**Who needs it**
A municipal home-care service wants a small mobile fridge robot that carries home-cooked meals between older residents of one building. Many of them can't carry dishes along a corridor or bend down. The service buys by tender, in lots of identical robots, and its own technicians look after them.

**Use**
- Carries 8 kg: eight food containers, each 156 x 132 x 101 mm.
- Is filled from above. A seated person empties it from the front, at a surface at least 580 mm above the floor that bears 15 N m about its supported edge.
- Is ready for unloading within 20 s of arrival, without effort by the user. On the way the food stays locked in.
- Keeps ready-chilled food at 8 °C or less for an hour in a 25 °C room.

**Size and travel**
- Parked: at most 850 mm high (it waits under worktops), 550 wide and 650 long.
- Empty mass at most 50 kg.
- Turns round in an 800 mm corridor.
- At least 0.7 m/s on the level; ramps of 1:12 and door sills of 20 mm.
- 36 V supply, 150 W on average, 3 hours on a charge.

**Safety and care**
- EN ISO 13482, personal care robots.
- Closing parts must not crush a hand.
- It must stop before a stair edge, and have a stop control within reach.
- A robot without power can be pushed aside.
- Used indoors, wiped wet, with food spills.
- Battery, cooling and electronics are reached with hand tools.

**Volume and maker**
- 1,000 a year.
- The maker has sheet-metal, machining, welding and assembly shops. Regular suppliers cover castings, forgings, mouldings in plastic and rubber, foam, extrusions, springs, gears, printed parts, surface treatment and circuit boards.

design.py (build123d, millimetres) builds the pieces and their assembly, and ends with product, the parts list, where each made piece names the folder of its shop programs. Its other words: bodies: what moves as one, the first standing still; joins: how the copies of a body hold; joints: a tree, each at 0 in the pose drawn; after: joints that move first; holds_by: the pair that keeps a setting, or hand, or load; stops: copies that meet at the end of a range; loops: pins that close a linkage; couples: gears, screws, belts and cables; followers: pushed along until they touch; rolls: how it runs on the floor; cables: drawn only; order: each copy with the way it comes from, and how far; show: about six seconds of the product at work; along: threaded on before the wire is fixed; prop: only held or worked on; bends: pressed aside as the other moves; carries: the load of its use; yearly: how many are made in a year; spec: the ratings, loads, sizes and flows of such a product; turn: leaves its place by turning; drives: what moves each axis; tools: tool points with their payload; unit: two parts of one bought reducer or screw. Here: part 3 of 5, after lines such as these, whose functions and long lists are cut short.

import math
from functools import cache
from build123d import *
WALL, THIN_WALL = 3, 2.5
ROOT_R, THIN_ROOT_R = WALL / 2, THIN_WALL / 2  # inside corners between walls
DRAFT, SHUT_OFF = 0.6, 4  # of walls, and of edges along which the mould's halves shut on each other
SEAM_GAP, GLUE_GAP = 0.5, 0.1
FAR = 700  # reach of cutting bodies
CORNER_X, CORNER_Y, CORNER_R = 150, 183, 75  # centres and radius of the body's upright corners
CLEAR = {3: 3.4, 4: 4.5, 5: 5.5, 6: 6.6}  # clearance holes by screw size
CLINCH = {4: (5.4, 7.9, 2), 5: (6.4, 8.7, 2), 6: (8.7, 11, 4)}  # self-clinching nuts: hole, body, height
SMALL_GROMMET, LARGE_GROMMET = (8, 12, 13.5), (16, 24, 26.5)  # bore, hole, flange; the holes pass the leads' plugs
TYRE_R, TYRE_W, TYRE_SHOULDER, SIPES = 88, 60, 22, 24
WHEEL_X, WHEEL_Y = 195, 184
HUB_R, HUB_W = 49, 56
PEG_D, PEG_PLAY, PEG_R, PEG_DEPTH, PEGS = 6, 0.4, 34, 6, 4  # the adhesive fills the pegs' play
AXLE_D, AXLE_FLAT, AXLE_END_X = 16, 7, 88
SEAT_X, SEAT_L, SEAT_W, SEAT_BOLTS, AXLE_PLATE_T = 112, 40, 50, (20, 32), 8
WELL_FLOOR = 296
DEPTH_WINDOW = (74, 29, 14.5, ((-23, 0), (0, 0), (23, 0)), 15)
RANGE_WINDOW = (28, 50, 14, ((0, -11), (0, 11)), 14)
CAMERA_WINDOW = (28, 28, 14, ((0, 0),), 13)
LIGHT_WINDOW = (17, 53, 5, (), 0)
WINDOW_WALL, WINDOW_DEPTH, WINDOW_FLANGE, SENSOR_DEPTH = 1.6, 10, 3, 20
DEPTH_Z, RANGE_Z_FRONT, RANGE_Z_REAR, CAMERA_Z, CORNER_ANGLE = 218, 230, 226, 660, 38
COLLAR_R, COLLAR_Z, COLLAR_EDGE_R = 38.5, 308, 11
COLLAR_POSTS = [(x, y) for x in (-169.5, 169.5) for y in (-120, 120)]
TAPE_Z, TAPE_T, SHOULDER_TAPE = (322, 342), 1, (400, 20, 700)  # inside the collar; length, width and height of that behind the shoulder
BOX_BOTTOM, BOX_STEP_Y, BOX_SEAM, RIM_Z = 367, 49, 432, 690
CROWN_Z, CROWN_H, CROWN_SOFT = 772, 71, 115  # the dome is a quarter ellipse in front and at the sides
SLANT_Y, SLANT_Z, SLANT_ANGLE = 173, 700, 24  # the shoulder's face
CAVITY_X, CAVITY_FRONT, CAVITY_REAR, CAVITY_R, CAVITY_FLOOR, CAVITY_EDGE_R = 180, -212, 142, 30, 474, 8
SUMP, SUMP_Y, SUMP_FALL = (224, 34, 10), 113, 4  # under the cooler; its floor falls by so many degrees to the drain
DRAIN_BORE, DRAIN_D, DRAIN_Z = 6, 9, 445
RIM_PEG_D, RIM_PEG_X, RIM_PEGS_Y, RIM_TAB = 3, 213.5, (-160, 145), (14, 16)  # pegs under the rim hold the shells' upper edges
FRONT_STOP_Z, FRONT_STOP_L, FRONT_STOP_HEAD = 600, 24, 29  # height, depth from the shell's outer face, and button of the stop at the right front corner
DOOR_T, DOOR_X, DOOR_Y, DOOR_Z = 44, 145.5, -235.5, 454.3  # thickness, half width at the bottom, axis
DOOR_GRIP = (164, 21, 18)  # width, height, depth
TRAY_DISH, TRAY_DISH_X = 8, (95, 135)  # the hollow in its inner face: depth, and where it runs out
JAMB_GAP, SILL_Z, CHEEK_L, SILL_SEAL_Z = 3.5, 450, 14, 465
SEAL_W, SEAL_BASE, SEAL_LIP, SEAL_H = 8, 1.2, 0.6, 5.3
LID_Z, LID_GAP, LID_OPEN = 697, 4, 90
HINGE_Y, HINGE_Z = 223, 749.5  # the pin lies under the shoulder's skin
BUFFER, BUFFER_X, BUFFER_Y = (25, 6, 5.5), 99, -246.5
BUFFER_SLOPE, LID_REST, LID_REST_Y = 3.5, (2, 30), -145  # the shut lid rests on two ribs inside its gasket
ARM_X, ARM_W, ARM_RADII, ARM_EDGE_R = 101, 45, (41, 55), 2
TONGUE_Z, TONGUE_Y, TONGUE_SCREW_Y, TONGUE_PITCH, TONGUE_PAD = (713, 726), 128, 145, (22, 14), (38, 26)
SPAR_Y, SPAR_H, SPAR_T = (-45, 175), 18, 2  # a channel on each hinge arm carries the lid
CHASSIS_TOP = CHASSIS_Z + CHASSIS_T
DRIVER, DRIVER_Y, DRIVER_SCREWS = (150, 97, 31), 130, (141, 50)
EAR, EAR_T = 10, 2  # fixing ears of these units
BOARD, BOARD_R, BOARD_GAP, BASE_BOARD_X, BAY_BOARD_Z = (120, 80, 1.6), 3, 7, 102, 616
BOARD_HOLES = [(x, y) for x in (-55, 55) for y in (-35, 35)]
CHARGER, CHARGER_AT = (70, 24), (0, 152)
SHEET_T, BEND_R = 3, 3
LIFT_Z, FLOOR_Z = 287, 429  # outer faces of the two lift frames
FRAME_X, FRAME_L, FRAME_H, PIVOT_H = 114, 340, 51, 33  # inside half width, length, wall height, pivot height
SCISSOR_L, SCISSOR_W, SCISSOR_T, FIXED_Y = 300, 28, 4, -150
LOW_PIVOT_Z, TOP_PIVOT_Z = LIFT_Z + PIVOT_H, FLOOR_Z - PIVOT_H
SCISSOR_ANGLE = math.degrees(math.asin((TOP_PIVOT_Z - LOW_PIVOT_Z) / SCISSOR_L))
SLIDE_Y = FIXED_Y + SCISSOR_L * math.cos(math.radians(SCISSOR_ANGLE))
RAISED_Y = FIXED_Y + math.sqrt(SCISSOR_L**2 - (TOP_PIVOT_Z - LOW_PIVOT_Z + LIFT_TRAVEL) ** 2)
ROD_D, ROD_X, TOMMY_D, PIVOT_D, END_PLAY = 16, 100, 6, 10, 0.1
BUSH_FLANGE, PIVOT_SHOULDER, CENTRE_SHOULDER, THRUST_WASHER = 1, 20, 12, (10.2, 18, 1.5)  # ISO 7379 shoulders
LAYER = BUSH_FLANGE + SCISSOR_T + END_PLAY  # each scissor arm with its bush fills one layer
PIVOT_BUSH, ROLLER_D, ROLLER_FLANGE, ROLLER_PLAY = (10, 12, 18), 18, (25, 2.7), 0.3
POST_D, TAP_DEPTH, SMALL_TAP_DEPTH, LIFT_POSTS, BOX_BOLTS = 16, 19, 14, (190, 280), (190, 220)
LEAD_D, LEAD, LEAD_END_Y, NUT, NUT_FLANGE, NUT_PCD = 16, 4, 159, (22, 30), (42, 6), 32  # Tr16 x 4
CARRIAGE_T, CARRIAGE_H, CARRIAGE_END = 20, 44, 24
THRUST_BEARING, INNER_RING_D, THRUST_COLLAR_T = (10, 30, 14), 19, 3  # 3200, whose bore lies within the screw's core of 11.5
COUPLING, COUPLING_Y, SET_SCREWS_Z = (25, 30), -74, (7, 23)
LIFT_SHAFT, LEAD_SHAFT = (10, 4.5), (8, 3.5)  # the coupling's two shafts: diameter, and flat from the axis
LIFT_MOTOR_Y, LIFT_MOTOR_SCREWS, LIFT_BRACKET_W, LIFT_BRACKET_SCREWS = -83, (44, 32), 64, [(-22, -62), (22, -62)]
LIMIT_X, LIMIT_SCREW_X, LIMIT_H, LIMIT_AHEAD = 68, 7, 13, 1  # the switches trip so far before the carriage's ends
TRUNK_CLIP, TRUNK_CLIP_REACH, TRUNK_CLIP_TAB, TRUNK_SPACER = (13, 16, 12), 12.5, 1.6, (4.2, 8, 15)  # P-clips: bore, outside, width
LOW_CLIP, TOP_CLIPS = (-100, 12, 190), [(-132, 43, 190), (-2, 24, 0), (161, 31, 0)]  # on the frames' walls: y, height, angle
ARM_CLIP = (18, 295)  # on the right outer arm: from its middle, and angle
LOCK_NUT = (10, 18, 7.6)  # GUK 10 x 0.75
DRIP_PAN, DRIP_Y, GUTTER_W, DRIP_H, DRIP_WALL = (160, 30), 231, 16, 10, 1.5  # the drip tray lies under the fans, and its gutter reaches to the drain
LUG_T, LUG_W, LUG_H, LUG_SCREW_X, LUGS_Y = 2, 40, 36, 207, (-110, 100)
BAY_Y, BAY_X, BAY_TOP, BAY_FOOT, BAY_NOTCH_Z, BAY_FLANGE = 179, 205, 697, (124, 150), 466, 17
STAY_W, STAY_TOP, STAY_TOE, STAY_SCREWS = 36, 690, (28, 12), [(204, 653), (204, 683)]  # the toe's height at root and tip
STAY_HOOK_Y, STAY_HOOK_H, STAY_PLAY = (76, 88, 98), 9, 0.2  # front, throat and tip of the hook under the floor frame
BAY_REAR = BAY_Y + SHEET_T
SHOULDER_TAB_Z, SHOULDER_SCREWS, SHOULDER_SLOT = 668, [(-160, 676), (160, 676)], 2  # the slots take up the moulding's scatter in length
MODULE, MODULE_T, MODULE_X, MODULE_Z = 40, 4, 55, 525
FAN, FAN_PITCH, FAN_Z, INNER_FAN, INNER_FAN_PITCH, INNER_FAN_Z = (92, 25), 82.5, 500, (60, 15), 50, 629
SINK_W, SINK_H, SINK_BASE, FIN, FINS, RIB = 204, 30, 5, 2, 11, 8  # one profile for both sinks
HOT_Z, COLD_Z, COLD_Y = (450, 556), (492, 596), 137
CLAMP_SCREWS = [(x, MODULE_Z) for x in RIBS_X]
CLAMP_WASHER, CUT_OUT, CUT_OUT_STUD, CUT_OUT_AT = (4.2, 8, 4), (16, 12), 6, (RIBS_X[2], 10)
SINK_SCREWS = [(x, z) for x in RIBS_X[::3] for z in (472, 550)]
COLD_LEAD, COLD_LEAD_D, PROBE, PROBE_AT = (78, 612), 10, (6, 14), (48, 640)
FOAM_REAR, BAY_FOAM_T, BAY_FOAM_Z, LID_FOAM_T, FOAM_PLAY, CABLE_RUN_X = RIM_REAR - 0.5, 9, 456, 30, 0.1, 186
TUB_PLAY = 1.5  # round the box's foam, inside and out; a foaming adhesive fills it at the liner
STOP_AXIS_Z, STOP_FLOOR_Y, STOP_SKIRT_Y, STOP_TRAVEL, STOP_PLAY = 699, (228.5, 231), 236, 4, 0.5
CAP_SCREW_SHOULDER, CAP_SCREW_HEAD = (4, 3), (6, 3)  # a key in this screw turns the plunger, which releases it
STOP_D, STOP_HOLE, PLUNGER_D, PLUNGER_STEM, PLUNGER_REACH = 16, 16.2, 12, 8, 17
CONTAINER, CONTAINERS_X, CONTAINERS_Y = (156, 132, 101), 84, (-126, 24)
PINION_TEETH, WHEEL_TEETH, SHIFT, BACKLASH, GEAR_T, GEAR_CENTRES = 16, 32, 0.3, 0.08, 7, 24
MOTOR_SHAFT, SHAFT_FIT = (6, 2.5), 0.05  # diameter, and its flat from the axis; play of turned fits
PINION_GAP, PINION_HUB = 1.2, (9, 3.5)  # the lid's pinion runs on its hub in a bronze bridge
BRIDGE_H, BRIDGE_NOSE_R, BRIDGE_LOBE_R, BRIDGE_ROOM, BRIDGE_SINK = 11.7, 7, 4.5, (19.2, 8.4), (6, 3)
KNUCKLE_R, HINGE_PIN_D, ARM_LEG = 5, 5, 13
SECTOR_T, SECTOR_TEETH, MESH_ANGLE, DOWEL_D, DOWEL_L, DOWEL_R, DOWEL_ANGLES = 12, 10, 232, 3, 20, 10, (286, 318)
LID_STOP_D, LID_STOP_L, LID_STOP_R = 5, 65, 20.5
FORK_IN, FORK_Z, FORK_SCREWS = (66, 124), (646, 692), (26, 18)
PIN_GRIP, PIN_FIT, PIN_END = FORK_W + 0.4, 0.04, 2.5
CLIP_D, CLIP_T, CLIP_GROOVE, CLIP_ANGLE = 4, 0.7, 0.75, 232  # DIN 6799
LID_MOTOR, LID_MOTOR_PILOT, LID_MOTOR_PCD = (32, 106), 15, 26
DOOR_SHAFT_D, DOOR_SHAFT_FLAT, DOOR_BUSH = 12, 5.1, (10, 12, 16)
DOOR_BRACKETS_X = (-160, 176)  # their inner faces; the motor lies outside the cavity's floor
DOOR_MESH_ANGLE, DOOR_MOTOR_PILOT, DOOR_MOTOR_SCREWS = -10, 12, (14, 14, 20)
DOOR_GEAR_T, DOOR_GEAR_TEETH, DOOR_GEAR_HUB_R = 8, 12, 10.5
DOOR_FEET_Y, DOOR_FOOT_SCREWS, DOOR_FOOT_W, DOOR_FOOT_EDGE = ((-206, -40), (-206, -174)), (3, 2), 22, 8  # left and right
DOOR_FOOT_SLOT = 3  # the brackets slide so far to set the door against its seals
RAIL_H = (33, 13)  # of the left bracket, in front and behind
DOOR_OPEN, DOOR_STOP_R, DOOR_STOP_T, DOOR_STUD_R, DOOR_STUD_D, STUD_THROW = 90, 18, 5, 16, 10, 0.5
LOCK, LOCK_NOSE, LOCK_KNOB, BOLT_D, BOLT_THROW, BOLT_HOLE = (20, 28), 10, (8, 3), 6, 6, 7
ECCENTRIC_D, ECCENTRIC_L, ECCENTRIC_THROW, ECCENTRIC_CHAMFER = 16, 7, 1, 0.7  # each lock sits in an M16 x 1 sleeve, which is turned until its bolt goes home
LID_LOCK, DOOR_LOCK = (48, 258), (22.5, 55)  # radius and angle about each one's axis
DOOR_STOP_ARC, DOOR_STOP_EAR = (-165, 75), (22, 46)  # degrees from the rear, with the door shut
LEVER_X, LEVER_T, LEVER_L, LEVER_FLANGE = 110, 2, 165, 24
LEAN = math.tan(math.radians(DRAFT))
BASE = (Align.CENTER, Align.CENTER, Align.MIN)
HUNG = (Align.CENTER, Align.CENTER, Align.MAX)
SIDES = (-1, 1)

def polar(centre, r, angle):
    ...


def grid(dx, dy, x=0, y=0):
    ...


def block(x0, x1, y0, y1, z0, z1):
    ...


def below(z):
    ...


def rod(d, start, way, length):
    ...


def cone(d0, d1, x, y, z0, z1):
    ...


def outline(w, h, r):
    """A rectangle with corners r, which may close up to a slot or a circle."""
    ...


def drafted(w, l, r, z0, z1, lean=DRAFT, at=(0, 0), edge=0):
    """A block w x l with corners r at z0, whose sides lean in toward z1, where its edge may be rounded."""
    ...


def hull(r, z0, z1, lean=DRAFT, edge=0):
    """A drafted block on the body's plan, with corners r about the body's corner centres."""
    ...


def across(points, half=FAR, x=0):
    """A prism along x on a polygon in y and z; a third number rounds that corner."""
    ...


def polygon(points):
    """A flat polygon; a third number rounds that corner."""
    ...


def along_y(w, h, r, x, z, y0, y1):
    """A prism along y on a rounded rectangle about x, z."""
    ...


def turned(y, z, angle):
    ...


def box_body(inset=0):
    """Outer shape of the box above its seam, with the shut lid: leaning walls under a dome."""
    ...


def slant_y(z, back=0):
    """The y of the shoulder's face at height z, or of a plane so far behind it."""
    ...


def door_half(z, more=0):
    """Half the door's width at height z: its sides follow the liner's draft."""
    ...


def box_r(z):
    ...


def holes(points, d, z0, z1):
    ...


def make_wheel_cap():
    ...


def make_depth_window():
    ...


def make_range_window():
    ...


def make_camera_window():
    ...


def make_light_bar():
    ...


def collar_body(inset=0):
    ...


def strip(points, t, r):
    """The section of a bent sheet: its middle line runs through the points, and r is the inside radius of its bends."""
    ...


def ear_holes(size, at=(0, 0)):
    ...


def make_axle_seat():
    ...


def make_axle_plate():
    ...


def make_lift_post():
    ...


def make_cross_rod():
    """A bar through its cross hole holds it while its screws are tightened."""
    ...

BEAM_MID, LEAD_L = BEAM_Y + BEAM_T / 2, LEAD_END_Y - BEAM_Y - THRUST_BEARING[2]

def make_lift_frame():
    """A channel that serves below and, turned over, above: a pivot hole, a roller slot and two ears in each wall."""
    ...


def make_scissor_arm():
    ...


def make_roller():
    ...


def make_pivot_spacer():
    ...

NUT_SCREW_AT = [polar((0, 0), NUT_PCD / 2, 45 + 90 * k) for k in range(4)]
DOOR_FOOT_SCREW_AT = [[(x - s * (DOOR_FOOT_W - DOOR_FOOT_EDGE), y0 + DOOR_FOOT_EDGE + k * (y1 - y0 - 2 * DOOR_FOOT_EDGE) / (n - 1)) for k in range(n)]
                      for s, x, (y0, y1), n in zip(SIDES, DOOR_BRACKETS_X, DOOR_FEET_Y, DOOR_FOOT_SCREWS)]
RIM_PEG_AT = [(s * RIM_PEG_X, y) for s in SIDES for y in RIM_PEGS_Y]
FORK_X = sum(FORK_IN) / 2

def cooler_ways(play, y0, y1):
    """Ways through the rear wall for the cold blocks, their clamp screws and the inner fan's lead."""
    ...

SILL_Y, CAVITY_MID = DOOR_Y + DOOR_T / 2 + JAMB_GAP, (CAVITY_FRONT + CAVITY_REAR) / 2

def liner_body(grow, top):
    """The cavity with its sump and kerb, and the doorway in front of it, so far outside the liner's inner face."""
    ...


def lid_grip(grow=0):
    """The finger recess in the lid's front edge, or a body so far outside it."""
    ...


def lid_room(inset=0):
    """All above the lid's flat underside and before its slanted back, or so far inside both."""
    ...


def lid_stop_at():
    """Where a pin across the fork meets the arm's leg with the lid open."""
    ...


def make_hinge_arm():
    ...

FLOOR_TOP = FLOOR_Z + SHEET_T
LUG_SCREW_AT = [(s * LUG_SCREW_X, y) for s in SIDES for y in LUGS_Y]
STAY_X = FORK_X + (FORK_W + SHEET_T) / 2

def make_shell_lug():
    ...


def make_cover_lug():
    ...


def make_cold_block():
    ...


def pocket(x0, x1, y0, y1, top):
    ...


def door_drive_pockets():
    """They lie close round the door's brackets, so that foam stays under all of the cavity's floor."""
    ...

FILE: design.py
def foam_pockets():
    """Pockets under the box's foam: door drive, lugs, the bay wall's feet, the stays' toes, drain and gutter, screw heads, and two cable runs."""
    z, pockets = FLOOR_TOP - 1, door_drive_pockets()
    pockets += [drafted(40, LUG_W + 6, 3, z, z + LUG_H + 5, 1, (x + math.copysign(10, x), y)) for x, y in LUG_SCREW_AT]
    pockets += [drafted(2 * BAY_FOOT[0] + 6, 40, 3, z, z + 9, 1, (0, BAY_FOOT[1] + 18))]
    pockets += [pocket(s * STAY_X - 4, s * STAY_X + 4, STAY_HOOK_Y[0] - 3, BAY_Y, FLOOR_TOP + STAY_TOE[0]) for s in SIDES]
    pockets += [pocket(-GUTTER_W / 2 - 3, GUTTER_W / 2 + 3, SUMP_Y - GUTTER_W, BAY_Y, DRAIN_Z + 2), cone(DRAIN_D + 4.5, DRAIN_D + 3.6, 0, SUMP_Y, z, CAVITY_FLOOR)]
    pockets += [drafted(14, 2 * FOAM_REAR + 20, 0, z, z + 15, 1, (s * CABLE_RUN_X, 0)) for s in SIDES]
    pockets += [cone(6.5, 5.2, 0, CAVITY_MID, z, CAVITY_FLOOR - THIN_WALL - FOAM_PLAY)]  # for the liner's stub
    return pockets + [cone(16, 15, x, y, z, z + 7) for x, y in grid(*BOX_BOLTS) + COLLAR_POSTS]


def foam_doorway():
    """The gap in the foam for the liner's jambs and sill, which widens toward the front."""
    x, back, front = door_half(RIM_Z, JAMB_GAP + THIN_WALL + TUB_PLAY), SILL_Y + THIN_WALL + 0.5, -CORNER_Y - 2 * CORNER_R
    wide = x + (back - front) * LEAN
    plan = polygon([(-x, back), (-wide, front), (wide, front), (x, back)])
    gap = Solid.extrude(Pos(0, 0, RIM_Z) * plan, (0, 0, FLOOR_Z - RIM_Z))
    return gap.draft(gap.faces().filter_by(Plane.XY, reverse=True), Plane.XY.offset(RIM_Z), DRAFT)

def foam_body():
    inner, top = box_r(RIM_Z) - WALL - TUB_PLAY, RIM_Z - WALL - TUB_PLAY
    w, front = 2 * (CORNER_X + inner), -CORNER_Y - inner
    body = hull(inner, top, FLOOR_TOP) & drafted(2 * w, FOAM_REAR - front + 20, 0, top, FLOOR_TOP, at=(0, (FOAM_REAR + front - 20) / 2))
    # A channel down each front corner clears the camera and takes its lead.
    channel = lambda s: Pos(s * CORNER_X, -CORNER_Y) * Rot(0, 0, s * CORNER_ANGLE) * drafted(38, 40, 4, RIM_Z, FLOOR_Z, -DRAFT, (0, -68))
    grooves = [drafted(2 * RIM_TAB[0], RIM_TAB[1] + 4, 3, RIM_Z, FLOOR_Z, -DRAFT, (x + math.copysign(6, x), y)) for x, y in RIM_PEG_AT]  # they pass the shells' tabs
    return body.cut(channel(-1), channel(1), foam_doorway(), *grooves)


def liner_room():
    """The foam's pocket for the liner, which stands on its floor and has play all round."""
    return Pos(0, 0, TUB_PLAY - FOAM_PLAY) * liner_body(THIN_WALL + TUB_PLAY, RIM_Z)


def make_box_foam():
    with BuildPart() as p:
        add(foam_body())
        for room in [liner_room(), *foam_pockets(), *cooler_ways(TUB_PLAY, CAVITY_REAR - 5, FOAM_REAR + 1)]:
            add(room, mode=Mode.SUBTRACT)
    return p.part


def make_bay_foam():
    """Two of these sheets lie on the bay wall's front, with ways for all that passes or stands on it."""
    low, high = BAY_FOAM_Z, SHOULDER_TAB_Z - 2
    with BuildPart() as p:
        with BuildSketch():
            with Locations((0, (low + high) / 2)):
                RectangleRounded(2 * (BAY_X - 6), high - low, 6)
            with Locations([(s * FORK_X, high) for s in SIDES]):
                Rectangle(FORK_SCREWS[0] + 12, 24, mode=Mode.SUBTRACT)
            with Locations([(s * STAY_X, low) for s in SIDES]):
                Rectangle(10, 14, mode=Mode.SUBTRACT)
            with Locations([(s * MODULE_X, MODULE_Z) for s in SIDES]):
                RectangleRounded(MODULE + 1, MODULE + 1, 0.5, mode=Mode.SUBTRACT)
            for places, d in ((SINK_SCREWS + CLAMP_SCREWS, 10), ([COLD_LEAD], SMALL_GROMMET[2] + 1)):
                with Locations(places):
                    Circle(d / 2, mode=Mode.SUBTRACT)
        extrude(amount=BAY_FOAM_T)
    return p.part


def lid_foam_pockets():
    return [lid_grip(THIN_WALL + THIN_ROOT_R)] + [drafted(ARM_W + 10, 84, 8, LID_Z, CROWN_Z, SHUT_OFF, (s * ARM_X, TONGUE_Y + 36)) for s in SIDES]


def make_lid_foam():
    z = LID_Z + THIN_WALL + FOAM_PLAY
    with BuildPart() as p:
        add(box_body(THIN_WALL + 0.2) & lid_room(THIN_WALL + FOAM_PLAY) & below(z + LID_FOAM_T))
        add(lid_foam_pockets(), mode=Mode.SUBTRACT)
        add([drafted(ARM_W + 2, SPAR_Y[1] - SPAR_Y[0] + 2, 1, TONGUE_Z[1] - FOAM_PLAY, CROWN_Z, -1, (s * ARM_X, sum(SPAR_Y) / 2)) for s in SIDES], mode=Mode.SUBTRACT)
    return p.part


DOOR_FOAM_T = DOOR_T - TRAY_DISH - 2 * THIN_WALL - (RIM_Z - DOOR_Z) * LEAN - 0.2


def door_foam_body():
    """Built along z from the door's liner forward; its y is the height above the floor."""
    low, high = DOOR_Z + DOOR_SHAFT_D / 2 + 2, RIM_Z - DOOR_GRIP[1] - THIN_WALL - 1
    return drafted(2 * (DOOR_X - THIN_WALL) - 1, high - low, 3, 0, DOOR_FOAM_T, 1, (0, (low + high) / 2))


def make_door_foam():
    with BuildPart() as p:
        add(door_foam_body())
        top = DOOR_Z + LEVER_L + 2
        for s in SIDES:  # slots for the levers, and recesses for their flanges
            add(drafted(10, 2 * LEVER_L, 2, DOOR_T, -1, 1.5, (s * LEVER_X, top - LEVER_L)), mode=Mode.SUBTRACT)
            add(drafted(LEVER_FLANGE + 6, 2 * LEVER_L, 2, DOOR_T, DOOR_FOAM_T - 2.3, 1.5, (s * LEVER_X + LEVER_FLANGE / 2, top - LEVER_L + 1)), mode=Mode.SUBTRACT)
    return p.part


# The door bends the seals' long lips by 1.8, more than all plays between tub and door; that takes 0.03 N a mm, and costs its drive under 1 N m.
# The two corners where the seals meet are stopped with silicone
JAMB_SEAL_L, SILL_L = RIM_Z - SILL_Z - 1, round(2 * door_half(SILL_SEAL_Z, JAMB_GAP) - 0.4, 1)


def seal_section():
    """A base on y = 0, and a lip that leans toward +x, so that the door meets a ramp."""
    w = SEAL_W / 2
    return polygon([(-w, 0), (w, 0), (w, SEAL_BASE), (3 - w, SEAL_BASE), (w - 0.8, SEAL_H - SEAL_LIP), (w - 1, SEAL_H), (-w, SEAL_BASE - SEAL_LIP / 2)])


def seal_strip(length):
    with BuildPart() as p:
        extrude(seal_section(), length / 2, both=True)
    return p.part


def make_jamb_seal():
    return seal_strip(JAMB_SEAL_L)


def make_sill_seal():
    return seal_strip(SILL_L)


# ---------------------------------------------------------------- lid and door drives
def tip_r(teeth, shift):
    return teeth / 2 + 1 + shift


def gear_section(teeth, shift):
    """Involute teeth of module 1, the first on +x."""
    pressure, pitch = math.radians(20), teeth / 2
    base, root, tip = pitch * math.cos(pressure), pitch - 1.25 + shift, tip_r(teeth, shift)
    involute = lambda r: math.tan(a := math.acos(min(base / r, 1))) - a
    half = lambda r: math.degrees((math.pi / 2 + 2 * shift * math.tan(pressure) - BACKLASH) / teeth + involute(pitch) - involute(r))
    radii = [root + (tip - root) * k / 5 for k in range(6)]
    edges = []
    for a in [360 * k / teeth for k in range(teeth)]:
        rising, falling = ([Vector(polar((0, 0), r, a + s * half(r))) for r in radii[::-s]] for s in SIDES)
        following = Vector(polar((0, 0), root, a + 360 / teeth - half(root)))
        edges += [Edge.make_spline(rising), Edge.make_line(rising[-1], falling[0]), Edge.make_spline(falling), Edge.make_line(falling[-1], following)]
    return Face(Wire(edges))


def d_section(d, flat):
    """A round section with one flat, toward +x."""
    return outline(d, d, d / 2).face() & polygon([(-d, -d), (flat, -d), (flat, d), (-d, d)])


def make_pinion():
    hub_d, hub_l = PINION_HUB
    with BuildPart() as p:
        Cylinder((hub_d - SHAFT_FIT) / 2, hub_l, align=BASE)
        chamfer(p.edges().group_by(Axis.Z)[0], 0.3)
        with BuildSketch(Plane.XY.offset(hub_l)):
            add(gear_section(PINION_TEETH, SHIFT))
        extrude(amount=GEAR_T)
        extrude(d_section(*MOTOR_SHAFT), hub_l + GEAR_T, mode=Mode.SUBTRACT)
    return p.part


BRIDGE_SCREW_AT = [polar((0, 0), LID_MOTOR_PCD / 2, 180 + s * 45) for s in SIDES]


def make_pinion_bridge():
    """It stands on the lid motor's two screws, and bears the pinion's outer end; +x points to the hinge."""
    (room_d, room_h), (sink_d, sink_h), (x, y) = BRIDGE_ROOM, BRIDGE_SINK, BRIDGE_SCREW_AT[0]
    with BuildPart() as p:
        with BuildSketch():
            Circle(BRIDGE_NOSE_R)
            with Locations(BRIDGE_SCREW_AT):
                Circle(BRIDGE_LOBE_R)
            lean = 135 - math.degrees(math.acos((BRIDGE_NOSE_R - BRIDGE_LOBE_R) / (LID_MOTOR_PCD / 2)))
            half = [polar((0, 0), BRIDGE_NOSE_R, lean), polar((x, y), BRIDGE_LOBE_R, lean), (x - BRIDGE_LOBE_R, y)]
            add(polygon(half + [(u, -v) for u, v in reversed(half)]))
        extrude(amount=BRIDGE_H)
        Cylinder(room_d / 2, room_h, align=BASE, mode=Mode.SUBTRACT)
        Hole(PINION_HUB[0] / 2)
        with Locations([(*q, BRIDGE_H) for q in BRIDGE_SCREW_AT]):
            CounterBoreHole(CLEAR[3] / 2, sink_d / 2, sink_h)
    return p.part


SECTOR_TURN = MESH_ANGLE - 180 / WHEEL_TEETH
SECTOR_DOWELS = [polar((0, 0), DOWEL_R, a - SECTOR_TURN) for a in DOWEL_ANGLES]


def sector_blank(teeth=SECTOR_TEETH, hub_r=KNUCKLE_R, flare=90):
    """The part of the wheel that a quarter turn needs, with its hub."""
    first, last = -0.42 * 360 / WHEEL_TEETH, (teeth - 0.58) * 360 / WHEEL_TEETH
    r = tip_r(WHEEL_TEETH, -SHIFT)
    rim = [polar((0, 0), k, a) for k, a in ((r - 2.3, first), (2 * r, first), (2 * r, last / 2), (2 * r, last), (r - 2.3, last))]
    with BuildSketch() as s:
        Circle(r)
        add(polygon([polar((0, 0), hub_r, first - flare), *rim, polar((0, 0), hub_r, last + flare)]), mode=Mode.INTERSECT)
        Circle(hub_r)
    return s.sketch


def make_lid_sector():
    with BuildPart() as p:
        with BuildSketch():
            add(gear_section(WHEEL_TEETH, -SHIFT))
            add(sector_blank(), mode=Mode.INTERSECT)
            Circle(HINGE_PIN_D / 2, mode=Mode.SUBTRACT)
            with Locations(SECTOR_DOWELS):
                Circle(DOWEL_D / 2, mode=Mode.SUBTRACT)
        extrude(amount=SECTOR_T)
    return p.part


def door_gear_blank():
    return sector_blank(DOOR_GEAR_TEETH, DOOR_GEAR_HUB_R, 45)


def make_door_gear():
    with BuildPart() as p:
        with BuildSketch():
            add(gear_section(WHEEL_TEETH, -SHIFT))
            add(door_gear_blank(), mode=Mode.INTERSECT)
            add(d_section(DOOR_SHAFT_D, DOOR_SHAFT_FLAT), mode=Mode.SUBTRACT)
        extrude(amount=DOOR_GEAR_T)
    return p.part


LID_MOTOR_AT = polar((HINGE_Y, HINGE_Z), GEAR_CENTRES, MESH_ANGLE)
LID_MOTOR_SCREW_AT = [polar(LID_MOTOR_AT, LID_MOTOR_PCD / 2, MESH_ANGLE + s * 45) for s in SIDES]
LID_LOCK_AT = polar((HINGE_Y, HINGE_Z), LID_LOCK[0] - ECCENTRIC_THROW, LID_LOCK[1])


def make_hinge_fork():
    """A U on the bay wall, about its own middle; both cheeks take the hinge pin and the stop pin, the outer one a lock and a stay, and an inner one the motor."""
    h, (low, high) = SHEET_T / 2, FORK_Z
    x, y = (FORK_IN[1] - FORK_IN[0]) / 2 + h, BAY_REAR + SHEET_T + BEND_R
    with BuildPart() as p:
        extrude(Plane.XY.offset(low) * strip([(-x, y + 1), (-x, BAY_REAR + h), (x, BAY_REAR + h), (x, y + 1)], SHEET_T, BEND_R), high - low)
        with BuildSketch(Plane.YZ.offset(x - h), Plane.YZ.offset(-x - h)):
            nose = HINGE_Y + KNUCKLE_R
            add(polygon([(y + 1, low), (BAY_REAR + STAY_W, low, 4), (nose, high, 20), (nose, HINGE_Z), (HINGE_Y, HINGE_Z + KNUCKLE_R),
                         (slant_y(HINGE_Z + 3, 3.2), HINGE_Z + 3, 5), (y + 1, SLANT_Z + (y + 1 - slant_y(SLANT_Z, 3.2)) / math.tan(math.radians(SLANT_ANGLE)), 8)]))
            with Locations((HINGE_Y, HINGE_Z)):
                Circle(KNUCKLE_R)
            pins = [([(HINGE_Y, HINGE_Z)], HINGE_PIN_D), ([lid_stop_at()], LID_STOP_D)]
            for places, d in pins + [([LID_MOTOR_AT], LID_MOTOR_PILOT), (LID_MOTOR_SCREW_AT, CLEAR[3]), ([LID_LOCK_AT], ECCENTRIC_D), (STAY_SCREWS, 6)]:
                with Locations(places):
                    Circle(d / 2, mode=Mode.SUBTRACT)
        extrude(amount=SHEET_T)
        add([rod(CLEAR[4], (u, BAY_REAR, z), (0, 1, 0), SHEET_T) for u, z in grid(*FORK_SCREWS, 0, (low + high) / 2)], mode=Mode.SUBTRACT)
    return p.part


def make_lock_sleeve():
    """Threaded outside, and tapped off centre for a lock's nose."""
    with BuildPart() as p:
        Cylinder(ECCENTRIC_D / 2, ECCENTRIC_L, align=BASE)
        chamfer(p.edges().group_by(Axis.Z)[0], ECCENTRIC_CHAMFER)
        with Locations((ECCENTRIC_THROW, 0)):
            Hole(LOCK_NOSE / 2)
    return p.part


def make_hinge_pin():
    """Along z, with a groove for a DIN 6799 clip at each end; the arm turns on it in grease."""
    with BuildPart() as p:
        Cylinder((HINGE_PIN_D - PIN_FIT) / 2, PIN_GRIP + 2 * PIN_END)
        chamfer(p.edges().filter_by(GeomType.CIRCLE), 0.4)
        for z in (PIN_GRIP / 2, -PIN_GRIP / 2 - CLIP_GROOVE):
            add(ring(CLIP_D, 2 * HINGE_PIN_D, CLIP_GROOVE, z), mode=Mode.SUBTRACT)
    return p.part


DOOR_MOTOR_AT = polar((DOOR_Y, DOOR_Z), GEAR_CENTRES, DOOR_MESH_ANGLE)
DOOR_MOTOR_SCREW_AT = grid(*DOOR_MOTOR_SCREWS[:2], DOOR_MOTOR_AT[0] + DOOR_MOTOR_SCREWS[2], DOOR_MOTOR_AT[1])
DOOR_LOCK_AT = polar((DOOR_Y, DOOR_Z), DOOR_LOCK[0] - ECCENTRIC_THROW, DOOR_LOCK[1])
DOOR_STUD_AT = (DOOR_Y + DOOR_STUD_R + STUD_THROW, DOOR_Z)
SHAFT_MID, SHAFT_SPAN = sum(DOOR_BRACKETS_X) / 2, (DOOR_BRACKETS_X[1] - DOOR_BRACKETS_X[0]) / 2
SHAFT_SHOULDER, SHAFT_END = SHAFT_SPAN - BUSH_FLANGE - 0.2, SHAFT_SPAN + 5
DOOR_GEAR_X = SHAFT_SHOULDER - DOOR_GEAR_T


def door_bracket(side, top_edge, bores):
    """An angle on the left (-1) or right (1) whose inner face lies at x = 0. Its foot points inward, and its upright takes one of the door's bushes."""
    h, (y0, y1), low = SHEET_T / 2, DOOR_FEET_Y[side > 0], FLOOR_TOP + SHEET_T + BEND_R + 2
    with BuildPart() as p:
        extrude(Plane.XZ.offset(-y1) * strip([(-side * DOOR_FOOT_W, FLOOR_TOP + h), (side * h, FLOOR_TOP + h), (side * h, low)], SHEET_T, BEND_R), y1 - y0)
        with BuildSketch(Plane.YZ):
            add(polygon([(DOOR_Y - 12, low, 11), (y1, low), *top_edge]))
            for places, d in [([(DOOR_Y, DOOR_Z)], DOOR_BUSH[1]), *bores]:
                with Locations(places):
                    Circle(d / 2, mode=Mode.SUBTRACT)
        extrude(amount=side * SHEET_T)
        with BuildSketch(Plane.XY.offset(FLOOR_TOP)):
            with Locations([(x - DOOR_BRACKETS_X[side > 0], y) for x, y in DOOR_FOOT_SCREW_AT[side > 0]]):
                SlotCenterToCenter(DOOR_FOOT_SLOT, CLEAR[4], rotation=90)
        extrude(amount=SHEET_T, mode=Mode.SUBTRACT)
    return p.part


def make_door_stop_bracket():
    """Its long rail leads the shelf's moment back to where the lift frame bears the floor."""
    (y, z), r = DOOR_LOCK_AT, ECCENTRIC_D / 2 + 3.5
    rail = [(DOOR_FEET_Y[0][1], FLOOR_TOP + RAIL_H[1], 3), (y + r, FLOOR_TOP + RAIL_H[0], 3)]
    head = [(y + r, z + r, 11), (y - r + 2, z + r, 11), (DOOR_Y - 12, DOOR_Z + 8, 11)]
    return door_bracket(-1, rail + head, [([DOOR_STUD_AT], 6), ([DOOR_LOCK_AT], ECCENTRIC_D)])


def make_door_motor_bracket():
    top = DOOR_Z + 11
    return door_bracket(1, [(DOOR_FEET_Y[1][1], top, 4), (DOOR_Y - 12, top, 11)], [([DOOR_MOTOR_AT], DOOR_MOTOR_PILOT), (DOOR_MOTOR_SCREW_AT, CLEAR[3])])


def wedge(r, first, last):
    """A slice of a disc between two angles."""
    return outline(2 * r, 2 * r, r).face() & polygon([(0, 0), *(polar((0, 0), 2 * r, first + (last - first) * k / 4) for k in range(5))])


def make_door_stop():
    """A plate on the door's shaft. Its notch meets the stud at both ends and holds the shelf; the lock's bolt stands over its ear."""
    with BuildPart() as p:
        with BuildSketch():
            Circle(DOOR_STUD_R - DOOR_STUD_D / 2 - 1)
            add([wedge(DOOR_STOP_R, *DOOR_STOP_ARC), wedge(DOOR_LOCK[0] + BOLT_D / 2, *DOOR_STOP_EAR)])
            with BuildLine(mode=Mode.PRIVATE):
                way = CenterArc((0, 0), DOOR_STUD_R, -DOOR_OPEN, DOOR_OPEN)
            SlotArc(way, DOOR_STUD_D + 0.1, mode=Mode.SUBTRACT)
            Circle(DOOR_SHAFT_D / 2 + 0.1, mode=Mode.SUBTRACT)
        extrude(amount=DOOR_STOP_T)
    return p.part


def make_door_shaft():
    """Drawn bar along z, with a journal at each end and a flatted seat for the gear."""
    with BuildPart() as p:
        Cylinder((DOOR_BUSH[0] - SHAFT_FIT) / 2, 2 * SHAFT_END)
        chamfer(p.edges().filter_by(GeomType.CIRCLE), 0.5)
        Cylinder((DOOR_SHAFT_D - SHAFT_FIT) / 2, 2 * SHAFT_SHOULDER)
        Cylinder(DOOR_SHAFT_D / 2, 2 * DOOR_GEAR_X)
        add(block(DOOR_SHAFT_FLAT - SHAFT_FIT / 2, 10, -10, 10, DOOR_GEAR_X, SHAFT_END), mode=Mode.SUBTRACT)
    return p.part


def make_door_lever():
    """A web across the shaft (x), with a flange that is bonded inside the door's skin."""
    h, front = LEVER_T / 2, THIN_WALL + GLUE_GAP - DOOR_T / 2
    y = front + 2 * LEVER_T + 1
    with BuildPart() as p:
        extrude(Plane.XY.offset(15) * strip([(0, y), (0, front + h), (LEVER_FLANGE, front + h)], LEVER_T, LEVER_T), LEVER_L - 15)
        with BuildSketch(Plane.YZ.offset(-h)):
            add(polygon([(y, -12, 8), (14, -12, 10), (14, 15), (y + 12, LEVER_L, 3), (y, LEVER_L)]))
            Circle(DOOR_SHAFT_D / 2 + 0.1, mode=Mode.SUBTRACT)
        extrude(amount=LEVER_T)
    return p.part


def make_control_board():
    with BuildPart() as p:
        with BuildSketch():
            RectangleRounded(*BOARD[:2], BOARD_R)
            with Locations(BOARD_HOLES):
                Circle(1.6, mode=Mode.SUBTRACT)
        extrude(amount=BOARD[2])
    return p.part


# ---------------------------------------------------------------- bought parts, drawn simply
def make_tyre():
    """A solid tyre with chevron sipes."""
    w = TYRE_W / 2
    section = polygon([(HUB_R, -w, 2), (TYRE_R, -w, TYRE_SHOULDER), (TYRE_R, w, TYRE_SHOULDER), (HUB_R, w, 2)])
    with BuildPart() as p:
        revolve(Plane.XZ * section, Axis.Z)
        sipe = lambda s: Pos(TYRE_R + 3.2, 0, s * 13) * Rot(s * 28, 0, 0) * Rot(0, -s * 13, 0) * block(-5, 5, -0.6, 0.6, -11, 11)
        add([Rot(0, 0, 360 * (k + 0.5 + s / 4) / SIPES) * sipe(s) for k in range(SIPES) for s in SIDES], mode=Mode.SUBTRACT)
    return p.part


def make_hub_stator():
    """Stator, gear carrier and hollow axle. The axle's flat looks along +x, and its shoulder stops on the axle plate."""
    end = AXLE_END_X - WHEEL_X
    with BuildPart() as p:
        Cylinder(HUB_R - 7, HUB_W - 22)
        add(rod(AXLE_D, (0, 0, end), (0, 0, 1), HUB_W / 2 - 4 - end))
        add([block(AXLE_FLAT, 10, -10, 10, end, SEAT_X + SEAT_L / 2 - WHEEL_X), rod(8, (0, 0, end), (0, 0, 1), 12)], mode=Mode.SUBTRACT)
    return p.part


def make_hub_rotor():
    with BuildPart() as p:
        Cylinder(HUB_R, HUB_W)
        chamfer(p.edges().filter_by(GeomType.CIRCLE), 1)
        Cylinder(HUB_R - 6.5, HUB_W - 21.8, mode=Mode.SUBTRACT)
        add(rod(AXLE_D + 0.1, (0, 0, -HUB_W), (0, 0, 1), 1.5 * HUB_W - 3), mode=Mode.SUBTRACT)
        add(holes([polar((0, 0), PEG_R, 360 * k / PEGS) for k in range(PEGS)], PEG_D, HUB_W / 2 - PEG_DEPTH, HUB_W / 2), mode=Mode.SUBTRACT)
    return p.part


def case(size, r=3):
    with BuildPart() as p:
        extrude(outline(*size[:2], r), size[2])
    return p.part


def eared(size, screws=None, d=CLEAR[4], fins=0):
    """A unit on a base plate whose ends take the screws; it may be finned on top."""
    w, l, h = size
    with BuildPart() as p:
        add([case((w, l, EAR_T)), case((w - 2 * EAR, l, h))])
        add(holes(grid(*screws) if screws else ear_holes(size), d, 0, EAR_T), mode=Mode.SUBTRACT)
        if fins:
            with Locations((0, 0, h)):
                with GridLocations((w - 2 * EAR - 6) / fins, 0, fins, 1):
                    Box(4, l, h / 4, align=HUNG, mode=Mode.SUBTRACT)
    return p.part


def sensor(kind):
    """The module behind a window, with its lenses."""
    w, h, r, lenses, lens_d = kind
    k = WINDOW_WALL + GLUE_GAP
    with BuildPart() as p:
        add(drafted(w - 2 * k, h - 2 * k, r - k, -WINDOW_DEPTH - 1, -3.2))
        add(drafted(w - 2 * k, h - 2 * k, r - k, -WINDOW_DEPTH - 1, -SENSOR_DEPTH if lenses else -WINDOW_DEPTH - 4, 0))
        for x, y in lenses:
            barrel = rod(lens_d - 2, (x, y, -4), (0, 0, 1), 2.2)
            glass = rod(lens_d - 6, (x, y, -4), (0, 0, 1), 3.6)
            add([barrel, glass.fillet(1.3, glass.edges().sort_by(Axis.Z)[-1:])])
    return p.part


def make_charging_block():
    """Two sprung contacts that look down through the belly."""
    with BuildPart() as p:
        Box(*CHARGER, 14, align=BASE)
        with Locations((0, 0, THIN_WALL + GLUE_GAP)):
            Box(CHARGER[0] + 10, CHARGER[1] + 10, 2, align=BASE)
        with GridLocations(40, 0, 2, 1):
            Box(18, 14, 3, align=HUNG)
    return p.part


def panel_part(d, length, face=(0, 0, 0)):
    """A round part that stands in a hole, with its bezel under z = 0. Its face may have a recess of that width, height and corner radius."""
    with BuildPart() as p:
        Cylinder(d / 2, length, align=BASE)
        Cylinder(d / 2 + 2, 2, align=HUNG)
        chamfer(p.edges().group_by(Axis.Z)[0], 0.8)
        if face[0]:
            add(drafted(*face, -2, 0, 0), mode=Mode.SUBTRACT)
    return p.part


def make_cut_out():
    """Its stud lies under z = 0."""
    return rod(CUT_OUT[0], (0, 0, 0), (0, 0, 1), CUT_OUT[1]).fuse(rod(4, (0, 0, 0), (0, 0, -1), CUT_OUT_STUD))


def make_lock():
    """Its threaded nose stands on z = 0."""
    with BuildPart() as p:
        Cylinder(LOCK[0] / 2, LOCK[1], align=HUNG)
        Cylinder(LOCK_NOSE / 2, ECCENTRIC_L, align=BASE)
        Hole((BOLT_D + SHAFT_FIT) / 2)
        add(rod(BOLT_D + 3.1, (0, 0, -16), (0, 0, 1), BOLT_THROW + 2), mode=Mode.SUBTRACT)
    return p.part


def make_lock_bolt():
    """Drawn back into its lock, with the release knob on its tail."""
    tail = -LOCK[1] - BOLT_THROW - 0.5
    with BuildPart() as p:
        add([rod(BOLT_D, (0, 0, tail), (0, 0, 1), ECCENTRIC_L - tail), rod(BOLT_D + 3, (0, 0, -16), (0, 0, 1), 2), rod(LOCK_KNOB[0], (0, 0, tail), (0, 0, -1), LOCK_KNOB[1])])
        chamfer(p.edges().group_by(Axis.Z)[-1], 0.8)
    return p.part


def make_door_stud():
    """Its head stands off its shank. It is turned by the socket in its outer end until the shut door lies flush."""
    with BuildPart() as p:
        Cylinder(3, 14, align=HUNG)
        with Locations((-STUD_THROW, 0)):
            Cylinder(DOOR_STUD_D / 2, 6, align=BASE)
        add(hexagon(3, -14, -11), mode=Mode.SUBTRACT)
    return p.part


def make_lid_buffer():
    """Its front is a ramp for the closing door."""
    w, l, h = BUFFER
    return across([(-l / 2, 0), (l / 2, 0), (l / 2, -h), (BUFFER_SLOPE - l / 2, -h)], w / 2)


def make_limit_switch():
    """It senses the carriage's edge 5 above its face, and is never touched."""
    with BuildPart() as p:
        Box(2 * LIMIT_SCREW_X + 12, 16, LIMIT_H, align=BASE)
        with GridLocations(2 * LIMIT_SCREW_X, 0, 2, 1):
            Hole(CLEAR[3] / 2)
    return p.part


def ring(bore, outside, length, z=0):
    return rod(outside, (0, 0, z), (0, 0, 1), length) - rod(bore, (0, 0, z), (0, 0, 1), length)


def flanged_bush(size, length):
    """Its flange lies under z = 0."""
    bore, outside, flange = size
    return ring(bore, outside, length).fuse(ring(bore, flange, BUSH_FLANGE, -BUSH_FLANGE))


def grommet(size, wall=SHEET_T):
    return flanged_bush(size, wall).fuse(ring(size[0], size[2], BUSH_FLANGE, wall))


def make_trunk_clip():
    """Its tab stands on z = 0, and the cables pass along x."""
    bore, outside, width = TRUNK_CLIP
    with BuildPart() as p:
        with BuildSketch(Plane.YZ):
            add(polygon([(-5, 0), (TRUNK_CLIP_REACH, 0), (TRUNK_CLIP_REACH, TRUNK_CLIP_TAB), (-5, TRUNK_CLIP_TAB)]))
            with Locations((TRUNK_CLIP_REACH, outside / 2 + 0.1)):
                Circle(outside / 2)
                Circle(bore / 2, mode=Mode.SUBTRACT)
        extrude(amount=width / 2, both=True)
        Hole(CLEAR[4] / 2)
    return p.part


def clinch_nut(thread):
    hole, body, height = CLINCH[thread]
    return ring(thread, body, height).fuse(ring(thread, hole, 0.9, -0.9))


def make_lock_nut():
    """Slotted for a hook spanner."""
    _, outside, length = LOCK_NUT
    return ring(*LOCK_NUT).cut(*[Rot(0, 0, 90 * k) * block(outside / 2 - 1.5, outside, -1.5, 1.5, 0, length) for k in range(4)])


def make_sensor_tape():
    return (collar_body(WALL + GLUE_GAP) - collar_body(WALL + GLUE_GAP + TAPE_T)) & block(-FAR, FAR, -FAR, FAR, *TAPE_Z)


def make_lead_screw():
    """Along z from the bearing's rear face. Under the thrust collar lie the journal, an M10 x 0.75 thread and the coupling's seat."""
    (bore, _, width), (d, flat) = THRUST_BEARING, LEAD_SHAFT
    with BuildPart() as p:
        add(rod(LEAD_D, (0, 0, THRUST_COLLAR_T), (0, 0, 1), LEAD_L - THRUST_COLLAR_T))
        add(rod(bore, (0, 0, THRUST_COLLAR_T), (0, 0, -1), THRUST_COLLAR_T + width + 10))
        Cylinder(d / 2, width + 26, align=HUNG)
        add([block(-d, d, flat, d, -width - 26, -width - 13), rod(6, (0, 0, LEAD_L), (0, 0, -1), SMALL_TAP_DEPTH)], mode=Mode.SUBTRACT)
    return p.part


def make_lift_motor_shaft():
    d, flat = LIFT_SHAFT
    return rod(d, (0, 0, -20), (0, 0, 1), 43) - block(-d, d, flat, d, 8, 23)


def make_coupling():
    d, half = COUPLING[0], COUPLING[1] / 2
    return ring(LIFT_SHAFT[0], d, half).fuse(ring(LEAD_SHAFT[0], d, half, half)).cut(*[rod(5, (0, 0, z), (0, 1, 0), d) for z in SET_SCREWS_Z])


def make_set_screw():
    """ISO 4026 M5 x 8."""
    return rod(5, (0, 0, 0), (0, 0, -1), 8) - hexagon(2.5, -3, 0)


def make_lead_nut():
    """Its flange stands on z = 0."""
    with BuildPart() as p:
        Cylinder(NUT_FLANGE[0] / 2, NUT_FLANGE[1], align=BASE)
        Cylinder(NUT[0] / 2 - 0.03, NUT[1] - NUT_FLANGE[1], align=HUNG)
        chamfer(p.edges().group_by(Axis.Z)[0], 1.5)
        Hole(LEAD_D / 2 + 0.05)
        add(holes(NUT_SCREW_AT, 5, 0, NUT_FLANGE[1]), mode=Mode.SUBTRACT)
    return p.part


def make_lift_motor():
    """A worm gearbox whose face lies at z = 0, with the motor and its encoder along x."""
    with BuildPart() as p:
        add(drafted(58, 74, 6, 0, -52, 0, (0, 10)))
        add([rod(50, (0, 21, -26), (1, 0, 0), 86), rod(34, (0, 21, -26), (1, 0, 0), 95), rod(20, (0, 0, 0), (0, 0, 1), 2)])
        add([rod(LIFT_SHAFT[0] + 0.1, (0, 0, -20), (0, 0, 1), 25), *holes(grid(*LIFT_MOTOR_SCREWS), 5, -10, 0)], mode=Mode.SUBTRACT)
    return p.part


def make_lid_motor():
    """Planetary gearbox, motor, brake and encoder in line, under its face at z = 0."""
    d, length = LID_MOTOR
    with BuildPart() as p:
        Cylinder(d / 2, 44, align=HUNG)
        Cylinder(d / 2 - 1, length, align=HUNG)
        Cylinder(LID_MOTOR_PILOT / 2 - 0.05, 2, align=BASE)
        add(rod(MOTOR_SHAFT[0] + 0.04, (0, 0, -10), (0, 0, 1), 15), mode=Mode.SUBTRACT)
        add(holes([polar((0, 0), LID_MOTOR_PCD / 2, 45 + 90 * k) for k in range(4)], 3, -6, 0), mode=Mode.SUBTRACT)
    return p.part


DOOR_MOTOR_HOLES = grid(*DOOR_MOTOR_SCREWS[:2], -DOOR_MOTOR_SCREWS[2], 0)


def make_door_motor():
    """A worm gearbox whose face lies at z = 0, with the motor and its encoder along -x."""
    with BuildPart() as p:
        add(drafted(47, 32, 4, 0, -22, 0, (-8.5, 0)))
        add([rod(24, (-32, 3, -12.5), (-1, 0, 0), 42), rod(DOOR_MOTOR_PILOT - 0.1, (0, 0, 0), (0, 0, 1), 2)])
        add([rod(MOTOR_SHAFT[0] + 0.04, (0, 0, -10), (0, 0, 1), 15), *holes(DOOR_MOTOR_HOLES, 3, -6, 0)], mode=Mode.SUBTRACT)
    return p.part


PINION_END = SHEET_T + PINION_GAP + GEAR_T + PINION_HUB[1]


def make_motor_shaft():
    """The output of the lid's and the door's gearmotor, with its flat toward +x."""
    d, flat = MOTOR_SHAFT
    with BuildPart() as p:
        add(rod(d - SHAFT_FIT, (0, 0, -10), (0, 0, 1), 10 + PINION_END))
        add(block(flat - SHAFT_FIT / 2, d, -d, d, SHEET_T + PINION_GAP, PINION_END), mode=Mode.SUBTRACT)
    return p.part


def fan(size, pitch):
    """An axial fan: frame, hub and seven blades."""
    w, t = size
    with BuildPart() as p:
        add(case((w, w, t), 5))
        add([ring(0.38 * w, w - 3, t), *holes(grid(pitch, pitch), CLEAR[4], 0, t)], mode=Mode.SUBTRACT)
        add([Rot(0, 0, 360 * k / 7) * Pos(0, 0, t / 2) * Rot(40, 0, 0) * block(0.1 * w, w / 2 - 1.4, -0.45 * t, 0.45 * t, -0.6, 0.6) for k in range(7)])
    return p.part

def make_stop_switch(depth=34):
    """A 16 mm switch whose bezel stands on z = 0."""
    with BuildPart() as p:
        Cylinder(STOP_D / 2 + 2, 3, align=BASE)
        Cylinder(STOP_D / 2, depth, align=HUNG)
        add(rod(PLUNGER_STEM + 0.1, (0, 0, -8 - STOP_TRAVEL), (0, 0, 1), 20), mode=Mode.SUBTRACT)
        add(rod(PLUNGER_STEM + 3.1, (0, 0, -8 - STOP_TRAVEL), (0, 0, 1), STOP_TRAVEL + 2), mode=Mode.SUBTRACT)
    return p.part


def make_stop_plunger():
    with BuildPart() as p:
        add([rod(PLUNGER_STEM, (0, 0, -8), (0, 0, 1), PLUNGER_REACH), rod(PLUNGER_STEM + 3, (0, 0, -8), (0, 0, 1), 2)])
        add(rod(PLUNGER_D, (0, 0, PLUNGER_REACH), (0, 0, -1), PLUNGER_REACH - STOP_TRAVEL - 4))
        chamfer(p.edges().group_by(Axis.Z)[-1], 0.6)
        add(rod(3, (0, 0, PLUNGER_REACH), (0, 0, -1), 8), mode=Mode.SUBTRACT)
    return p.part


def make_front_stop_head():
    """A palm button on a stem like the rear plunger's."""
    with BuildPart() as p:
        add([rod(PLUNGER_STEM, (0, 0, -8), (0, 0, 1), PLUNGER_REACH), rod(PLUNGER_STEM + 3, (0, 0, -8), (0, 0, 1), 2)])
        add(rod(FRONT_STOP_HEAD, (0, 0, PLUNGER_REACH), (0, 0, -1), PLUNGER_REACH - STOP_TRAVEL - 4))
        fillet(p.edges().group_by(Axis.Z)[-1], 3)
    return p.part


def make_cap_screw():
    """Its shoulder stands on z = 0."""
    (d, length), (head, high) = CAP_SCREW_SHOULDER, CAP_SCREW_HEAD
    with BuildPart() as p:
        add([rod(3, (0, 0, 0), (0, 0, -1), 6), rod(d, (0, 0, 0), (0, 0, 1), length), rod(head, (0, 0, length), (0, 0, 1), high)])
        add(hexagon(2.5, length + 1, length + high), mode=Mode.SUBTRACT)
    return p.part


def make_container():
    w, l, h = CONTAINER
    with BuildPart() as p:
        add(drafted(w - 10, l - 10, 14, h - 8, 0, 4, edge=5))
        add(drafted(w - 14, l - 14, 12, h - 8, 2, 4, edge=3), mode=Mode.SUBTRACT)
    return p.part


def make_container_lid():
    """A dark lid with a sunk middle and a clip on each long side."""
    w, l, h = CONTAINER
    with BuildPart() as p:
        add(drafted(w, l - 4, 14, h - 8, h, 12))
        add(drafted(w - 44, l - 46, 6, h, h - 3, 30), mode=Mode.SUBTRACT)
        add([along_y(64, 30, 8, 0, h - 16, s * l / 2, s * (l / 2 - 4)) for s in SIDES])
    return p.part


def hexagon(af, z0, z1):
    return Solid.extrude(polygon([polar((0, 0), af / math.sqrt(3), 60 * k) for k in range(6)]).moved(Pos(0, 0, z0)), (0, 0, z1 - z0))


def nut(thread, af, height):
    return hexagon(af, 0, height) - rod(thread, (0, 0, 0), (0, 0, 1), height)


def nyloc(thread, af, height):
    """ISO 10511."""
    return nut(thread, af, height).fuse(ring(thread, af - 0.6, 1.8, height))


def hex_spacer(length):
    """Tapped M4 at both ends."""
    return hexagon(8, 0, length).cut(rod(4, (0, 0, 0), (0, 0, 1), 12), rod(4, (0, 0, length), (0, 0, -1), 12))


@cache
def cap_screw(d, length, shoulder=0):
    """ISO 4762; with a shoulder of that length, ISO 7379."""
    head, key = (16, 5) if shoulder else {3: (5.5, 2.5), 4: (7, 3), 5: (8.5, 4), 6: (10, 5)}[d]
    high = 7 if shoulder else d
    with BuildPart() as p:
        Cylinder(head / 2, high, align=BASE)
        chamfer(p.edges().group_by(Axis.Z)[-1], d / 12)
        Cylinder(d / 2, length + shoulder, align=HUNG)
        if shoulder:
            Cylinder(PIVOT_D / 2 - 0.02, shoulder, align=HUNG)
        add(hexagon(key, 0.45 * high, high), mode=Mode.SUBTRACT)
    return p.part


@cache
def button_screw(d, length):
    """ISO 7380."""
    r, high, key = {3: (2.85, 1.65, 2), 4: (3.8, 2.2, 2.5), 5: (4.75, 2.75, 3), 6: (5.25, 3.3, 4)}[d]
    with BuildPart() as p:
        revolve(Plane.XZ * polygon([(0, -length), (d / 2, -length), (d / 2, 0), (r, 0), (r, 0.4 * high, 0.4 * high), (0.6 * r, high, high), (0, high)]), Axis.Z)
        add(hexagon(key, 0.35 * high, high), mode=Mode.SUBTRACT)
    return p.part


def dowel(d, length):
    """ISO 2338."""
    with BuildPart() as p:
        Cylinder(d / 2, length, align=BASE)
        chamfer(p.edges().filter_by(GeomType.CIRCLE), d / 12)
    return p.part


def make_e_clip():
    return ring(CLIP_D, 9, CLIP_T) - block(0, 5, -1.7, 1.7, 0, CLIP_T)


# ---------------------------------------------------------------- places
def upward(points, z):
    return [Pos(x, y, z) for x, y in points]


def downward(points, z):
    return [Pos(x, y, z) * Rot(180, 0, 0) for x, y in points]


def forward(points, y):
    """Places whose z points to the front; their y is up."""
    return [Pos(x, y, z) * Rot(90, 0, 0) for x, z in points]


def rearward(points, y):
    """Places whose z points to the rear; their y is up."""
    return [Pos(x, y, z) * Rot(0, 0, 180) * Rot(90, 0, 0) for x, z in points]


def sideways(x, y, z, way=1, angle=0):
    """A place whose z points to the right, or left, and whose x points to the rear, raised by the angle."""
    return Plane((x, y, z), x_dir=(0, *polar((0, 0), 1, angle)), z_dir=(way, 0, 0)).location


def pivot_places(y, z, x):
    return [sideways(s * x, y, z, s) for s in SIDES]


LID = turned(HINGE_Y, HINGE_Z, -LID_OPEN)
WHEEL_AT = [Pos(s * WHEEL_X, y, TYRE_R) * Rot(0, 0, 90 - 90 * s) * Rot(0, 90, 0) for y in (-WHEEL_Y, WHEEL_Y) for s in SIDES]
SEAT_AT = [(s * SEAT_X, y) for y in (-WHEEL_Y, WHEEL_Y) for s in SIDES]
BOARD_AT = [Pos(BASE_BOARD_X, 0, CHASSIS_TOP + BOARD_GAP) * Rot(0, 0, 90), *rearward([(0, BAY_BOARD_Z)], BAY_REAR + BOARD_GAP)]
CONTAINER_AT = [Pos(s * CONTAINERS_X, y, CAVITY_FLOOR + k * CONTAINER[2]) for k in (0, 1) for y in CONTAINERS_Y for s in SIDES]

# The scissors' pivots: lower fixed, upper sliding (both on the inner arms), upper fixed, lower sliding (both on the outer arms).
MID_Y, MID_Z = (FIXED_Y + SLIDE_Y) / 2, (LOW_PIVOT_Z + TOP_PIVOT_Z) / 2
PIVOTS = [(FIXED_Y, LOW_PIVOT_Z), (SLIDE_Y, TOP_PIVOT_Z), (FIXED_Y, TOP_PIVOT_Z), (SLIDE_Y, LOW_PIVOT_Z)]
SCISSOR_AT = [sideways(s * (ROD_X + k * LAYER + END_PLAY + BUSH_FLANGE), MID_Y, MID_Z, s, (1 - 2 * k) * SCISSOR_ANGLE) for k in (0, 1) for s in SIDES]
SPACER_AT = [a for k, q in enumerate(PIVOTS) for a in pivot_places(*q, ROD_X + END_PLAY + LAYER * (k < 2))]
LEAD_AT = lambda y: rearward([(0, LOW_PIVOT_Z)], y)[0]
LIFT_MOTOR_AT = LEAD_AT(LIFT_MOTOR_Y)
NUT_Y = SLIDE_Y + CARRIAGE_T / 2
NUT_TRAVEL = round(LEAD_END_Y - NUT_FLANGE[1] - RAISED_Y - CARRIAGE_T / 2, 1)  # from the raised carriage back to the end washer
TRUNK_AT = [sideways(FRAME_X + SHEET_T, LOW_CLIP[0], LIFT_Z + LOW_CLIP[1], 1, LOW_CLIP[2]), SCISSOR_AT[3] * Pos(ARM_CLIP[0], 0, SCISSOR_T) * Rot(0, 0, ARM_CLIP[1]),
            *[sideways(FRAME_X + SHEET_T, y, FLOOR_Z - z, 1, angle) for y, z, angle in TOP_CLIPS]]

ARM_AT = [LID * sideways(s * ARM_X, HINGE_Y, HINGE_Z) for s in SIDES]
LID_DRIVE = sideways(FORK_IN[0] - SHEET_T, *LID_MOTOR_AT, 1, MESH_ANGLE + 180)
DOOR_DRIVE = sideways(DOOR_BRACKETS_X[1] + SHEET_T, *DOOR_MOTOR_AT, -1, 180)
DOOR_SHAFT_AT = sideways(SHAFT_MID, DOOR_Y, DOOR_Z, 1, DOOR_MESH_ANGLE - (DOOR_GEAR_TEETH - 2.5) * 360 / WHEEL_TEETH)
DOOR_OUTPUT = DOOR_DRIVE * Rot(0, 0, -DOOR_MESH_ANGLE)
PINION_SEAT = Pos(0, 0, PINION_END) * Rot(180, 0, 0)
BRIDGE_AT = LID_DRIVE * Pos(0, 0, SHEET_T)
# The lid's left lock, the door's, and the lid's right one
ECCENTRIC_AT = [sideways(x, *at, way, angle) * Pos(0, 0, -ECCENTRIC_L) for x, at, way, angle in
                ((-FORK_IN[1], LID_LOCK_AT, 1, LID_LOCK[1]), (DOOR_BRACKETS_X[0], DOOR_LOCK_AT, 1, DOOR_LOCK[1]), (FORK_IN[1], LID_LOCK_AT, -1, LID_LOCK[1]))]
LOCK_AT = [a * Pos(ECCENTRIC_THROW, 0, 0) for a in ECCENTRIC_AT]
PROBE_PLACE = rearward([PROBE_AT], COLD_Y - SINK_H - THIN_WALL)[0]
STOP_AT = rearward([(0, STOP_AXIS_Z)], STOP_FLOOR_Y[1])[0]
SHOULDER_TAPE_AT = Pos(0, slant_y(SHOULDER_TAPE[2], THIN_WALL + GLUE_GAP), SHOULDER_TAPE[2]) * Rot(-90 - SLANT_ANGLE, 0, 0)
SEAL_Z = RIM_Z - JAMB_SEAL_L / 2 - 0.1
JAMB_SEAL_AT = [Pos(s * door_half(SEAL_Z, JAMB_GAP), SILL_Y - SEAL_H - SEAL_W / 2, SEAL_Z) * Rot(0, s * DRAFT, 0) * Rot(0, 0, 90) * Rot(90 - 90 * s, 0, 0) for s in SIDES]
SILL_SEAL_AT = Pos(0, SILL_Y, SILL_SEAL_Z) * Rot(-DRAFT, 0, 0) * Plane((0, 0, -SEAL_W / 2), x_dir=(0, 0, -1), z_dir=(-1, 0, 0)).location
COVER_POST_L, COLLAR_POST_L = WELL_FLOOR - CHASSIS_TOP - 2 * WALL, FLOOR_Z - COLLAR_Z - 2 * WALL

if __name__ == "__main__":
    tyre, hub_stator, hub_rotor, wheel_cap = make_tyre(), make_hub_stator(), make_hub_rotor(), make_wheel_cap()
    axle_seat, axle_plate, lift_post, cross_rod = make_axle_seat(), make_axle_plate(), make_lift_post(), make_cross_rod()
    lift_frame, scissor_arm, roller, pivot_spacer = make_lift_frame(), make_scissor_arm(), make_roller(), make_pivot_spacer()
    depth_window, range_window, camera_window, light_bar = make_depth_window(), make_range_window(), make_camera_window(), make_light_bar()
    depth_camera, range_sensor, camera, light_strip = (sensor(k) for k in (DEPTH_WINDOW, RANGE_WINDOW, CAMERA_WINDOW, LIGHT_WINDOW))
    hinge_arm, hinge_fork, hinge_pin, pinion = make_hinge_arm(), make_hinge_fork(), make_hinge_pin(), make_pinion()
    door_lever, jamb_seal, shell_lug = make_door_lever(), make_jamb_seal(), make_shell_lug()
    control_board, cold_block, container, container_lid = make_control_board(), make_cold_block(), make_container(), make_container_lid()
    wheel_driver, hot_fan, limit_switch = eared(DRIVER, DRIVER_SCREWS, fins=14), fan(FAN, FAN_PITCH), make_limit_switch()
    pivot_bush, door_bush = flanged_bush(PIVOT_BUSH, SCISSOR_T), flanged_bush(DOOR_BUSH, SHEET_T + 1)
    cover_lug, bay_foam, lock, lock_bolt = make_cover_lug(), make_bay_foam(), make_lock(), make_lock_bolt()
